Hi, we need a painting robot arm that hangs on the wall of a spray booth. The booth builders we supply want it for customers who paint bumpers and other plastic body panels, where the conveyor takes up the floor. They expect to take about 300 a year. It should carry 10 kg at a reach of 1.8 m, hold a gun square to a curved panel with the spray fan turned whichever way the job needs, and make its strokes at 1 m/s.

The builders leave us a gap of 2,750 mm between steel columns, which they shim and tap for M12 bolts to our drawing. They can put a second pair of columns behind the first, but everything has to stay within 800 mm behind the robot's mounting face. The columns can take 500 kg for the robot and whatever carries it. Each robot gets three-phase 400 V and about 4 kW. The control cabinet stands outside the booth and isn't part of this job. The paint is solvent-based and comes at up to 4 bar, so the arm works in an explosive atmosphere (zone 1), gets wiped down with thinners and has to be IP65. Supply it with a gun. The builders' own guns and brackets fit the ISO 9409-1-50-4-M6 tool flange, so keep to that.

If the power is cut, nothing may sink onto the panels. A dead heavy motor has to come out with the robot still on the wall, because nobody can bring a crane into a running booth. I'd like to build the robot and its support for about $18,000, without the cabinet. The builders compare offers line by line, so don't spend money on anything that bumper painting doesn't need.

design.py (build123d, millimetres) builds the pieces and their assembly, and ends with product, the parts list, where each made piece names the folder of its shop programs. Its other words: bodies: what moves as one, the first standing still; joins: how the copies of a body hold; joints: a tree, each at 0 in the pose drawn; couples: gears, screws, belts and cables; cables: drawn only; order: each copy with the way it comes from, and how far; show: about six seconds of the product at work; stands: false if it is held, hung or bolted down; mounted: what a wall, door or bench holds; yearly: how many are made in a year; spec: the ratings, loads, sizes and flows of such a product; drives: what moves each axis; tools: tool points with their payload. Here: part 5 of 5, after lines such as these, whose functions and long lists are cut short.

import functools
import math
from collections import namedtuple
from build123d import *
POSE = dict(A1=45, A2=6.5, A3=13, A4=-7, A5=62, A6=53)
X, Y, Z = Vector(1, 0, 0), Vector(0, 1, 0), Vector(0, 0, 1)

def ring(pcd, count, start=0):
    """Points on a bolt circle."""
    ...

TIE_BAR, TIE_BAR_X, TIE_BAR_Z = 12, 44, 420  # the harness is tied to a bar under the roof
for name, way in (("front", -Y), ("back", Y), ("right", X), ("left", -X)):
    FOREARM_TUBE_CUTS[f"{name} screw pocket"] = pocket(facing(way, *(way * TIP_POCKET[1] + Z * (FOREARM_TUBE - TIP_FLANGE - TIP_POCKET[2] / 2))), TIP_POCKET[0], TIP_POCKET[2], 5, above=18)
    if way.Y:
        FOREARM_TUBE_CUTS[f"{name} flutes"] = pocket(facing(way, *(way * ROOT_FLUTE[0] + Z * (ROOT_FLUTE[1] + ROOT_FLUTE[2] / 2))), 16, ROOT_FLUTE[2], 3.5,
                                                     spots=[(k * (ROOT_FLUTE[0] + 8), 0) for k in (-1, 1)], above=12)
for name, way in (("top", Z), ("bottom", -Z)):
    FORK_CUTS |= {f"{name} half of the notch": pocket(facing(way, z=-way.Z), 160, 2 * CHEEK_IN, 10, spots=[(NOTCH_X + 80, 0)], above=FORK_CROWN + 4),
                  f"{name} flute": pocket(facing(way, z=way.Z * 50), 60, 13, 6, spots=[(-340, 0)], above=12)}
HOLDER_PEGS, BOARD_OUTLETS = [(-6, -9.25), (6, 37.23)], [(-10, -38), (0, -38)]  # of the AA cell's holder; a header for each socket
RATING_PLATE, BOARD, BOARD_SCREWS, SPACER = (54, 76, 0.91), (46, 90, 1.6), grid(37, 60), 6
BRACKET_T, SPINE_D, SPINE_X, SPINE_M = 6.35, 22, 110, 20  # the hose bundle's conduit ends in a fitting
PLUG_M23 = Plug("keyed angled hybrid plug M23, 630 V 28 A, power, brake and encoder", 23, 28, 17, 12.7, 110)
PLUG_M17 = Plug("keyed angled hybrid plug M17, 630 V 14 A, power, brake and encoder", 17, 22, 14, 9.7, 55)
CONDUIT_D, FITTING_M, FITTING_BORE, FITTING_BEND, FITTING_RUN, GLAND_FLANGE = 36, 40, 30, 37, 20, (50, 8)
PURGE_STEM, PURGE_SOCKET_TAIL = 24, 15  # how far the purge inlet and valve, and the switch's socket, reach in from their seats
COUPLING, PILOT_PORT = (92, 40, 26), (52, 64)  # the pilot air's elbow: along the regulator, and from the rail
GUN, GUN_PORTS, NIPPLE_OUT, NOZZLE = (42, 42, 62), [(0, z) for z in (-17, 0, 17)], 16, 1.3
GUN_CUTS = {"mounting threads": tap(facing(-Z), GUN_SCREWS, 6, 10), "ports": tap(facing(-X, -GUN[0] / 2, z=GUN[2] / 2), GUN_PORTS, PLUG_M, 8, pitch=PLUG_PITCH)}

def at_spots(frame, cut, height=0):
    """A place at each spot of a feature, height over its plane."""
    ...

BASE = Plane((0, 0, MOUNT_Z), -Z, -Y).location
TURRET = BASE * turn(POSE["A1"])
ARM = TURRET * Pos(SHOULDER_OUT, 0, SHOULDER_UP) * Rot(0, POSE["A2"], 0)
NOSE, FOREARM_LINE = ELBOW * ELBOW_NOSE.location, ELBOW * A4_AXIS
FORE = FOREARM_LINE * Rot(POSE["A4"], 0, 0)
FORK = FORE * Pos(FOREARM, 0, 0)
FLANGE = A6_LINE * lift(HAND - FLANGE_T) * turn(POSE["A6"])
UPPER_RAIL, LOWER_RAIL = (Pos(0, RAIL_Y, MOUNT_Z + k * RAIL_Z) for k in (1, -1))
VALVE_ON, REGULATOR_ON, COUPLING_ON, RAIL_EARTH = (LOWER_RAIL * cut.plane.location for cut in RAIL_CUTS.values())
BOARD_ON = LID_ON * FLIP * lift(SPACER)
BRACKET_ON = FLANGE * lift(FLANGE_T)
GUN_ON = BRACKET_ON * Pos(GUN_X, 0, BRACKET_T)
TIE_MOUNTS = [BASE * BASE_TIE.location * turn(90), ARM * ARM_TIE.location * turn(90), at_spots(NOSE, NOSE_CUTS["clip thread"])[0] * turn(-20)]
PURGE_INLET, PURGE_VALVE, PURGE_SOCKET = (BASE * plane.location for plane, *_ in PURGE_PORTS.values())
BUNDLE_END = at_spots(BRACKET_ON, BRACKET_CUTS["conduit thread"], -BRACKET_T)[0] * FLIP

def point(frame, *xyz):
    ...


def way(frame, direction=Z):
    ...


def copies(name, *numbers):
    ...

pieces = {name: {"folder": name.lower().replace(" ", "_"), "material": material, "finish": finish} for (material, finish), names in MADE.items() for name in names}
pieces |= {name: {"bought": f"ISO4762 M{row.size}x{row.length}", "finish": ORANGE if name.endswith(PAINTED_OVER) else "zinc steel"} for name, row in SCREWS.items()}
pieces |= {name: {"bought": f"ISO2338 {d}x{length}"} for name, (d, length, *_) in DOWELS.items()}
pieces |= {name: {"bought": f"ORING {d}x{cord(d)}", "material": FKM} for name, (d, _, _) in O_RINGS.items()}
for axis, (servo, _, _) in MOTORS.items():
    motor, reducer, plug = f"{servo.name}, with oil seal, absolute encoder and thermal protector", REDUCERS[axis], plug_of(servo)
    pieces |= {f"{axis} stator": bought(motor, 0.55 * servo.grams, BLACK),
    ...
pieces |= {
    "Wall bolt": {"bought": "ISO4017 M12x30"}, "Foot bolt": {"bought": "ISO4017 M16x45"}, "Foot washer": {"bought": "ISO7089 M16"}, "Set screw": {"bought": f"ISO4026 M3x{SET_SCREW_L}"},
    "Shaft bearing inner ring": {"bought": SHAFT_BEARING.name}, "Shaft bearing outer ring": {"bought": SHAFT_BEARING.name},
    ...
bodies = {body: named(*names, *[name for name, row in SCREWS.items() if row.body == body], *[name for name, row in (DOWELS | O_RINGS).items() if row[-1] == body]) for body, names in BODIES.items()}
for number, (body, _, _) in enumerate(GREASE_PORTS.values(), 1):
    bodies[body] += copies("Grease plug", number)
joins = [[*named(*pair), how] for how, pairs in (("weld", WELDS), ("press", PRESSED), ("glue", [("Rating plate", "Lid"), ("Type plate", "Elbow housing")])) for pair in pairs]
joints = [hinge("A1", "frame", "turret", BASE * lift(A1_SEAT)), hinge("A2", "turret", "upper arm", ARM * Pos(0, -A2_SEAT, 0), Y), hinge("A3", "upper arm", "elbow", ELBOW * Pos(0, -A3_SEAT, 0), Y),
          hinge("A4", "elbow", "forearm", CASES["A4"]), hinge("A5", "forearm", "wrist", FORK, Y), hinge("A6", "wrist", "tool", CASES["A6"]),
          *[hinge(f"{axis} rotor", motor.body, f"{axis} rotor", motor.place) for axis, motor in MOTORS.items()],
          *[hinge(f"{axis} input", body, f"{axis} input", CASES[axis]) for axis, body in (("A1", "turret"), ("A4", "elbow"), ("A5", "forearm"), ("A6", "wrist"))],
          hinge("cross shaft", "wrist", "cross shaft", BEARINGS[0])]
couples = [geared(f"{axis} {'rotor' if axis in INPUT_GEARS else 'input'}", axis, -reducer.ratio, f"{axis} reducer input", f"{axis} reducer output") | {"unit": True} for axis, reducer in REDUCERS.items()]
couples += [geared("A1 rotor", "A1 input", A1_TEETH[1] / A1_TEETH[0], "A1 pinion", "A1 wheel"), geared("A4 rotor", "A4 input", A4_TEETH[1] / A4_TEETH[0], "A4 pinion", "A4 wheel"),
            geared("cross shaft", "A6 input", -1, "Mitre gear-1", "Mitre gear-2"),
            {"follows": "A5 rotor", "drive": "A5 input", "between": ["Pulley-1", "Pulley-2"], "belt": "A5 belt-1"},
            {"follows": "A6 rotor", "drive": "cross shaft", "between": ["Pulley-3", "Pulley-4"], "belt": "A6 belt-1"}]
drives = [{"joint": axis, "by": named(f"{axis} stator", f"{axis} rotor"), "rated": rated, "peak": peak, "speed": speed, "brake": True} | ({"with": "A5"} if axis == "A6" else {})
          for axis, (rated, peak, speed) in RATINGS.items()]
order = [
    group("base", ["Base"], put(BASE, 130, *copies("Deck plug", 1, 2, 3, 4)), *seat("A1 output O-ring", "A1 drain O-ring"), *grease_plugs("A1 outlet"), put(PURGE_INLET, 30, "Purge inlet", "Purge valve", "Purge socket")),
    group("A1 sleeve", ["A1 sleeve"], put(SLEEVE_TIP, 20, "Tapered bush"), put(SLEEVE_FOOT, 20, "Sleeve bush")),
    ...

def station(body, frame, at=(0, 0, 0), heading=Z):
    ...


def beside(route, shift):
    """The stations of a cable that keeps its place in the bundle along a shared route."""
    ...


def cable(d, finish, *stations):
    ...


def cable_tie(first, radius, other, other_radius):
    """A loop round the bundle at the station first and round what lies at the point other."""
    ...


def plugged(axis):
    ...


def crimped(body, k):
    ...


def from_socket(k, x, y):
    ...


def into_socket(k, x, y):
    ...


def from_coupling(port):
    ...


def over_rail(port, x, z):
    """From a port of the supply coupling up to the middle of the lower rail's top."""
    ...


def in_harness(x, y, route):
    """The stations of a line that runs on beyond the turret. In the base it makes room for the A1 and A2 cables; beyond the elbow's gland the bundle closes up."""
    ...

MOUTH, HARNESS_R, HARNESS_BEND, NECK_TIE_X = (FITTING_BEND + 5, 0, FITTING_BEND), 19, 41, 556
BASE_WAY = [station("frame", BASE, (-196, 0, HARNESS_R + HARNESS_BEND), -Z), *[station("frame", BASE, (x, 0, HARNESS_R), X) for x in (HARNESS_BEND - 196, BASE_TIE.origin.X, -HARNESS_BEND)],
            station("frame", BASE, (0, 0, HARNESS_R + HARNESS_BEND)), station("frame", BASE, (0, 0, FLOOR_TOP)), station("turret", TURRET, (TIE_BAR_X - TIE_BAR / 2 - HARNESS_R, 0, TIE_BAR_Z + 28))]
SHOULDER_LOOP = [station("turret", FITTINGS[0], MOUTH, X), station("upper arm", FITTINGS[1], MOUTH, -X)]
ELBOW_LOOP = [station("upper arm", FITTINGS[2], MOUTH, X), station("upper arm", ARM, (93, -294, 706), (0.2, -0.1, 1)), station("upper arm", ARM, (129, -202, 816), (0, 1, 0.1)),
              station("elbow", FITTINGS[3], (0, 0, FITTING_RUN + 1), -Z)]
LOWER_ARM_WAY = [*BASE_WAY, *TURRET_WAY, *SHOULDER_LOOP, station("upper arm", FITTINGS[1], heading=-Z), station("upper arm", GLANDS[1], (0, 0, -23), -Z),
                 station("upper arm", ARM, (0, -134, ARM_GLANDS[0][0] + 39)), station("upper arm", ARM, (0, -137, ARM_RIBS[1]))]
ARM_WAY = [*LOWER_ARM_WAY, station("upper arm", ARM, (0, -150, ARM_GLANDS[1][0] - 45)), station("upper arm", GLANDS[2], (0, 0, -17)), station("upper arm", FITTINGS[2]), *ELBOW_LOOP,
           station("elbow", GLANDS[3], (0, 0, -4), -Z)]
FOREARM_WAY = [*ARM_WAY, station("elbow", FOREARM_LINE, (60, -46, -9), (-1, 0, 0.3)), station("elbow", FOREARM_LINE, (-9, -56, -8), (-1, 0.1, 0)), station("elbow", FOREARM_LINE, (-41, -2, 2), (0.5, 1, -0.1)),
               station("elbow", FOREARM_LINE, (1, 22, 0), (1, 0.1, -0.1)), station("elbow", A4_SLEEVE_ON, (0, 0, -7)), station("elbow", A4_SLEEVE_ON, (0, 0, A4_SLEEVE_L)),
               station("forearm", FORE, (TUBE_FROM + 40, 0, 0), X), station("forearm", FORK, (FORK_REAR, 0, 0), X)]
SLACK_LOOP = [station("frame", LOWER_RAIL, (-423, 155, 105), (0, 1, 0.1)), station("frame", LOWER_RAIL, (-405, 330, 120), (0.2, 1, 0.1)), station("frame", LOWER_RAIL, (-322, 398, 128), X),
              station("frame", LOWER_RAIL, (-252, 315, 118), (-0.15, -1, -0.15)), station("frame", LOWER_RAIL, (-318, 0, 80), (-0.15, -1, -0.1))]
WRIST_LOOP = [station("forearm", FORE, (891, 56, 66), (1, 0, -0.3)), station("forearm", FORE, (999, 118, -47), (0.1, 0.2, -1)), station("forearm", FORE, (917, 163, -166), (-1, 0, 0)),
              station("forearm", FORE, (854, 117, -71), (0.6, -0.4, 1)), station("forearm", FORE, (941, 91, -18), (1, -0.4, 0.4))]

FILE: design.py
HOSE_WAY = [station("frame", LOWER_RAIL, (-312, -130, 66), (0.15, -1, -0.15)), station("frame", LOWER_RAIL, (-262, -290, 30), (0.6, -1, -0.25)),
            station("turret", TURRET, (38, -262, 322), (1, 0.4, 0.8)), station("turret", TURRET, (139, -249, 497), (0.1, 0.1, 1)),
            station("upper arm", ARM, (-20, -260, 278), (0, 0, 1)), station("upper arm", ARM, (57, -249, 468), (0.6, -0.4, 1)), station("upper arm", ARM, (152, -267, 720), (0.9, 0.5, 1)),
            station("elbow", FOREARM_LINE, (189, -122, -32), (0.4, 1, -0.1)), station("forearm", FORE, (400, -65, -32), (1, -0.7, 0.6)), station("forearm", FORE, (556, -76, -56), (1, 0.7, -0.7)),
            station("forearm", FORE, (578, 8, -98), (-0.2, 1, -0.1)), station("forearm", FORE, (511, 80, -4), (0, -0.2, 1)), station("forearm", FORE, (NECK_TIE_X, 40, 62), (1, -0.2, 0.2)),
            station("forearm", FORE, (770, 38, 66), (1, 0.1, 0))]
SPINE = [from_coupling(0), *SLACK_LOOP, *HOSE_WAY, *WRIST_LOOP, station("tool", BUNDLE_END, (0, 0, FITTING_RUN + 7), -Z), station("tool", BUNDLE_END, (0, 0, 9), -Z)]
GUN_WAY = [*SLACK_LOOP, *HOSE_WAY, station("forearm", FORE, (997, 265, -22), (1, 0.3, -0.6)), station("tool", FLANGE, (59, -85, 32), (-1, -0.1, -0.4)), station("tool", FLANGE, (-39, -30, 24), (0, 1, 0.3))]
NIPPLES = [station("tool", place, (0, 0, NIPPLE_OUT), -Z) for place in at_spots(GUN_ON, GUN_CUTS["ports"])]
MOTOR_CABLE, EARTH_LEAD, HOSE, LAY = "orange rubber", "green rubber", 8, PLUG_M17.cable / 2
HOSE_LAY = [ring(SPINE_D + HOSE + 1, 1, angle)[0] for angle in (95, 125, 65)]
# The cabinet, which is left out, feeds the two sockets on the base:
#   560 V DC link from 3 x 400 V, one fused drive a motor: A1 and A2 7 A (21 A peak), A3 2.5 A (7.5 A), A4 1.2 A (3.6 A), A5 and A6 0.8 A (2.4 A);
#   24 V 5 A for the six brakes, each on its drive's brake output; 12 V 1 A for the six encoders, each on its drive's encoder input;
#   the stop buttons, the booth's door switch and the purge valve's switch open the cabinet's contactors, the brakes fall in and the gun's valve shuts.
# One screened hybrid cable a motor carries phases and earth (4G1.5 for A1 and A2, else 4G0.5) and pairs for brake, encoder and battery: A1 to A3 from socket 1, A4 to A6 from socket 2.
#   The cables are pulled in with bare crimp contacts, which are then pushed into the plugs and sockets.
# Turret, elbow and forearm are earthed through their motors' bare flanges; frame, base, upper arm and gun each have an earth lead and screw.
# The battery board's 3.6 V cell keeps all six encoders' turn counts, through its fuse, its resistor and a two-core lead to each socket.
# The booth feeds the supply coupling with paint and three air lines. Paint passes the regulator to the gun's middle port; the regulator has a pilot line of its own,
#   from a proportional valve in the cabinet. Atomising air and trigger air, which a 24 V 0.1 A output switches through the valve's two-core lead, go to the outer ports.
# Base, turret, arm, elbow and fork form one room, which is kept under clean air against solvent vapour (Ex pxb, IEC 60079-2). A tube takes the air from the purge inlet
#   to the far end of the fork; it flows back past every motor to the purge valve, whose switch reports on an Ex i input through an M12 socket of its own, apart from all other circuits.
#   The contactors close only after five changes of air, and open below 0.5 mbar
cables = [
    cable(PLUG_M23.cable, MOTOR_CABLE, from_socket(0, -4, 0), *beside(BASE_WAY, (-6.4, -10.8)), station("turret", TURRET, (12, -57, 487), (-0.4, -1, -0.2)), station("turret", TURRET, (-51, -77, 431), (-0.8, 0.5, -1)), plugged("A1")),
    cable(PLUG_M23.cable, MOTOR_CABLE, from_socket(0, 10, 0), *beside(BASE_WAY, (6.4, -10.8)), station("turret", TURRET, (40, 46, 506), (0.6, 1, 0)), station("turret", TURRET, (73, 123, 462), (-0.1, 1, -0.6)),
          station("turret", TURRET, (74, 164, 405), (0.3, 0.1, -1)), plugged("A2")),
    cable(PLUG_M17.cable, MOTOR_CABLE, from_socket(0, 8, -20), *in_harness(-LAY, -LAY, ARM_WAY), station("elbow", FOREARM_LINE, (80, 0, -56), (-0.5, 1, -0.7)), plugged("A3")),
    cable(PLUG_M17.cable, MOTOR_CABLE, from_socket(1, -8, -22), *in_harness(-LAY, LAY, ARM_WAY), station("elbow", FOREARM_LINE, (72, -20, 20), (-1, 0.8, 0.7)), plugged("A4")),
    cable(PLUG_M17.cable, MOTOR_CABLE, from_socket(1, 4, -22), *in_harness(LAY, LAY, FOREARM_WAY), station("forearm", FORK, (-283, -3, 33), (1, -0.1, 0)), station("forearm", FORK, (-142, -25, 37), (1, 0, 0)), plugged("A5")),
    cable(PLUG_M17.cable, MOTOR_CABLE, from_socket(1, -4, -8), *in_harness(LAY, -LAY, FOREARM_WAY), station("forearm", FORK, (-304, 29, 2), (1, 0.3, 0)), plugged("A6")),
    cable(6, "blue plastic", station("frame", PURGE_INLET, (0, 0, -PURGE_STEM), -Z), *in_harness(11.2, 0, FOREARM_WAY), station("forearm", FORK, (-281, 10, -34), (1, -0.3, 0)), station("forearm", FORK, (-100, 0, -38), X)),
    cable(CONDUIT_D, "black plastic", *SHOULDER_LOOP), cable(CONDUIT_D, "black plastic", *ELBOW_LOOP), cable(SPINE_D, "black plastic", *SPINE),
    cable(3, "grey rubber", station("frame", BOARD_ON, (*BOARD_OUTLETS[0], BOARD[2] + 8)), station("frame", BASE, (-238, 24, 155), -Y), station("frame", BASE, (-238, -14, 154), -Y), into_socket(0, -6, -26)),
    cable(3, "grey rubber", station("frame", BOARD_ON, (*BOARD_OUTLETS[1], BOARD[2] + 8)), into_socket(1, 13, -26)),
    cable(3, "blue rubber", station("frame", PURGE_VALVE, (0, -7.5, -PURGE_STEM), -Z), station("frame", BASE, (-208, 33, 91), (0.85, 0.1, 1)), station("frame", PURGE_SOCKET, (0, 0, -PURGE_SOCKET_TAIL))),
    # Trigger air, atomising air and paint, on their way to the gun
    cable(HOSE, "blue plastic", station("frame", VALVE_ON, (-29, 0, 13), -X), station("frame", LOWER_RAIL, (-496, -64, 30), (0.1, 0.1, 1)), station("frame", LOWER_RAIL, (-447, 68, 47), (0.4, 1, -0.4)), *beside(GUN_WAY, HOSE_LAY[0]), NIPPLES[0]),
    cable(HOSE, "red plastic", from_coupling(-16), *beside(GUN_WAY, HOSE_LAY[1]), NIPPLES[2]),
    cable(HOSE, "white plastic", station("frame", REGULATOR_ON, (-2, 0, 38), -X), station("frame", LOWER_RAIL, (-395, -82, 47), (0, 0.3, 1)), station("frame", LOWER_RAIL, (-364, 39, 63), (-0.3, 0.9, -1)), *beside(GUN_WAY, HOSE_LAY[2]), NIPPLES[1]),
    # From the supply coupling: paint, pilot air, air for the valve, and the valve's lead
    cable(HOSE, "white plastic", *over_rail(40, -346, 136), station("frame", REGULATOR_ON, (88, 34, 30), -Y), station("frame", REGULATOR_ON, (60, 0, 38), -X)),
    cable(4, "red plastic", *over_rail(29, -356, 60), station("frame", REGULATOR_ON, (PILOT_PORT[0], 6, PILOT_PORT[1]), -Y)),
    cable(HOSE, "black plastic", *over_rail(18, -402, 74), station("frame", VALVE_ON, (52, 30, 15), (0, -1, -0.2)), station("frame", VALVE_ON, (29, 0, 13), -X)),
    cable(5, "black rubber", *over_rail(-38, -441, 64), station("frame", VALVE_ON, (-4, 54, 16), (0, -1, 0.5))),
    # Earth leads of 4 mm2: frame, base, upper arm and, inside the bundle's conduit, the gun
    cable(3.6, EARTH_LEAD, station("frame", COUPLING_ON, (-COUPLING[0] / 2, 0, COUPLING[2] / 2), -X), crimped("frame", 1)),
    cable(3.6, EARTH_LEAD, from_socket(1, -10, 24), *beside(BASE_WAY[:3], (15, -5)), station("frame", BASE, (-66, 36, 34), (1, 0.3, 0.3)), crimped("frame", 2)),
    cable(3.6, EARTH_LEAD, from_socket(0, 14, -11), *in_harness(0, 0, LOWER_ARM_WAY), crimped("upper arm", 3)),
    cable(3.6, EARTH_LEAD, *SPINE, station("tool", BRACKET_ON, (SPINE_X, 0, BRACKET_T + 8)), station("tool", BRACKET_ON, (SPINE_X + 14, 0, BRACKET_T + 22), X), crimped("tool", 4)),
    # Ties: the harness on each side of A1 and in the upper arm, the hoses to their conduit, and that to the robot
    cable_tie(BASE_WAY[2], HARNESS_R, Vector(point(TIE_MOUNTS[0], 0, 0, 18)), 5), cable_tie(BASE_WAY[-1], HARNESS_R, Vector(point(TURRET, TIE_BAR_X, 0, TIE_BAR_Z + 28)), 9),
    cable_tie(LOWER_ARM_WAY[-1], 14, Vector(point(TIE_MOUNTS[1], 0, 0, 18)), 5),
    *[cable_tie(at, SPINE_D / 2 + 1, hoses[1], 12) for at, hoses in zip(SLACK_LOOP + HOSE_WAY, beside(GUN_WAY, [0.65 * v for v in HOSE_LAY[0]]))],
    *[cable_tie(HOSE_WAY[k], SPINE_D / 2 + 1, at, radius) for k, at, radius in ((2, SHOULDER_LOOP[0][1], 23), (5, ELBOW_LOOP[0][1], 23), (6, ELBOW_LOOP[1][1], 19))],
    cable_tie((*HOSE_WAY[-2][:2], Vector(way(FORE, X))), SPINE_D / 2 + 1, Vector(point(FORE, NECK_TIE_X, 0, 0)), 56),
]
# Two straight strokes across the work with the gun held square to it, then it lifts clear and returns: A1 to A6, seconds, at even speed.
PAINTING = [(11, -13, 12, -36, -8, 24, 0.6, False),
            (-8, -38, 31, -25, -15, -1, 0.4, True), (-45, -52, 38, 7, -19, -53, 0.4, True), (-82, -38, 31, 39, -15, -105, 0.4, True), (-101, -13, 12, 50, -8, -130, 0.4, True),
            (-102, -14, -2, 78, -4, -135, 0.5, False),
            (-83, -38, 15, 66, -19, -117, 0.4, True), (-45, -49, 21, 7, -35, -53, 0.4, True), (-7, -38, 15, -52, -19, 11, 0.4, True), (12, -14, -2, -64, -4, 29, 0.4, True),
            (10, -5, -52, -20, -70, 60, 0.9, False), (0, 0, 0, 0, 0, 0, 0.9, False)]
product = {
    "name": "Wall-mounted six-axis painting robot, 10 kg at 1.8 m, on its booth frame",
    "yearly": 300,
    "pieces": pieces, "bodies": bodies, "joins": joins, "joints": joints, "couples": couples, "drives": drives, "cables": cables, "order": order,
    # The controller keeps the long gun bracket off the side covers and the gun off the frame
    "tools": [{"on": "Tool flange-1", "at": point(BRACKET_ON), "payload_kg": 10}],
    "show": [{"move": dict(zip(POSE, angles)), "seconds": seconds, "steady": steady} for *angles, seconds, steady in PAINTING],
    "stands": False, "mounted": [*copies("End plate", 1, 2), *copies("Rail flange", 1, 2), *copies("Wall bolt", *range(1, 21))],
    "spec": {"grams": 407000, "volts": 400, "watts": 4000, "ip": 65,
             "flows": [{"of": "paint", "bar": 4, "in": point(GUN_ON, 2 - GUN[0] / 2 - NIPPLE_OUT, 0, GUN[2] / 2), "out": point(GUN_ON, 0, 0, GUN[2] + 28), "bore": 1}]},
}
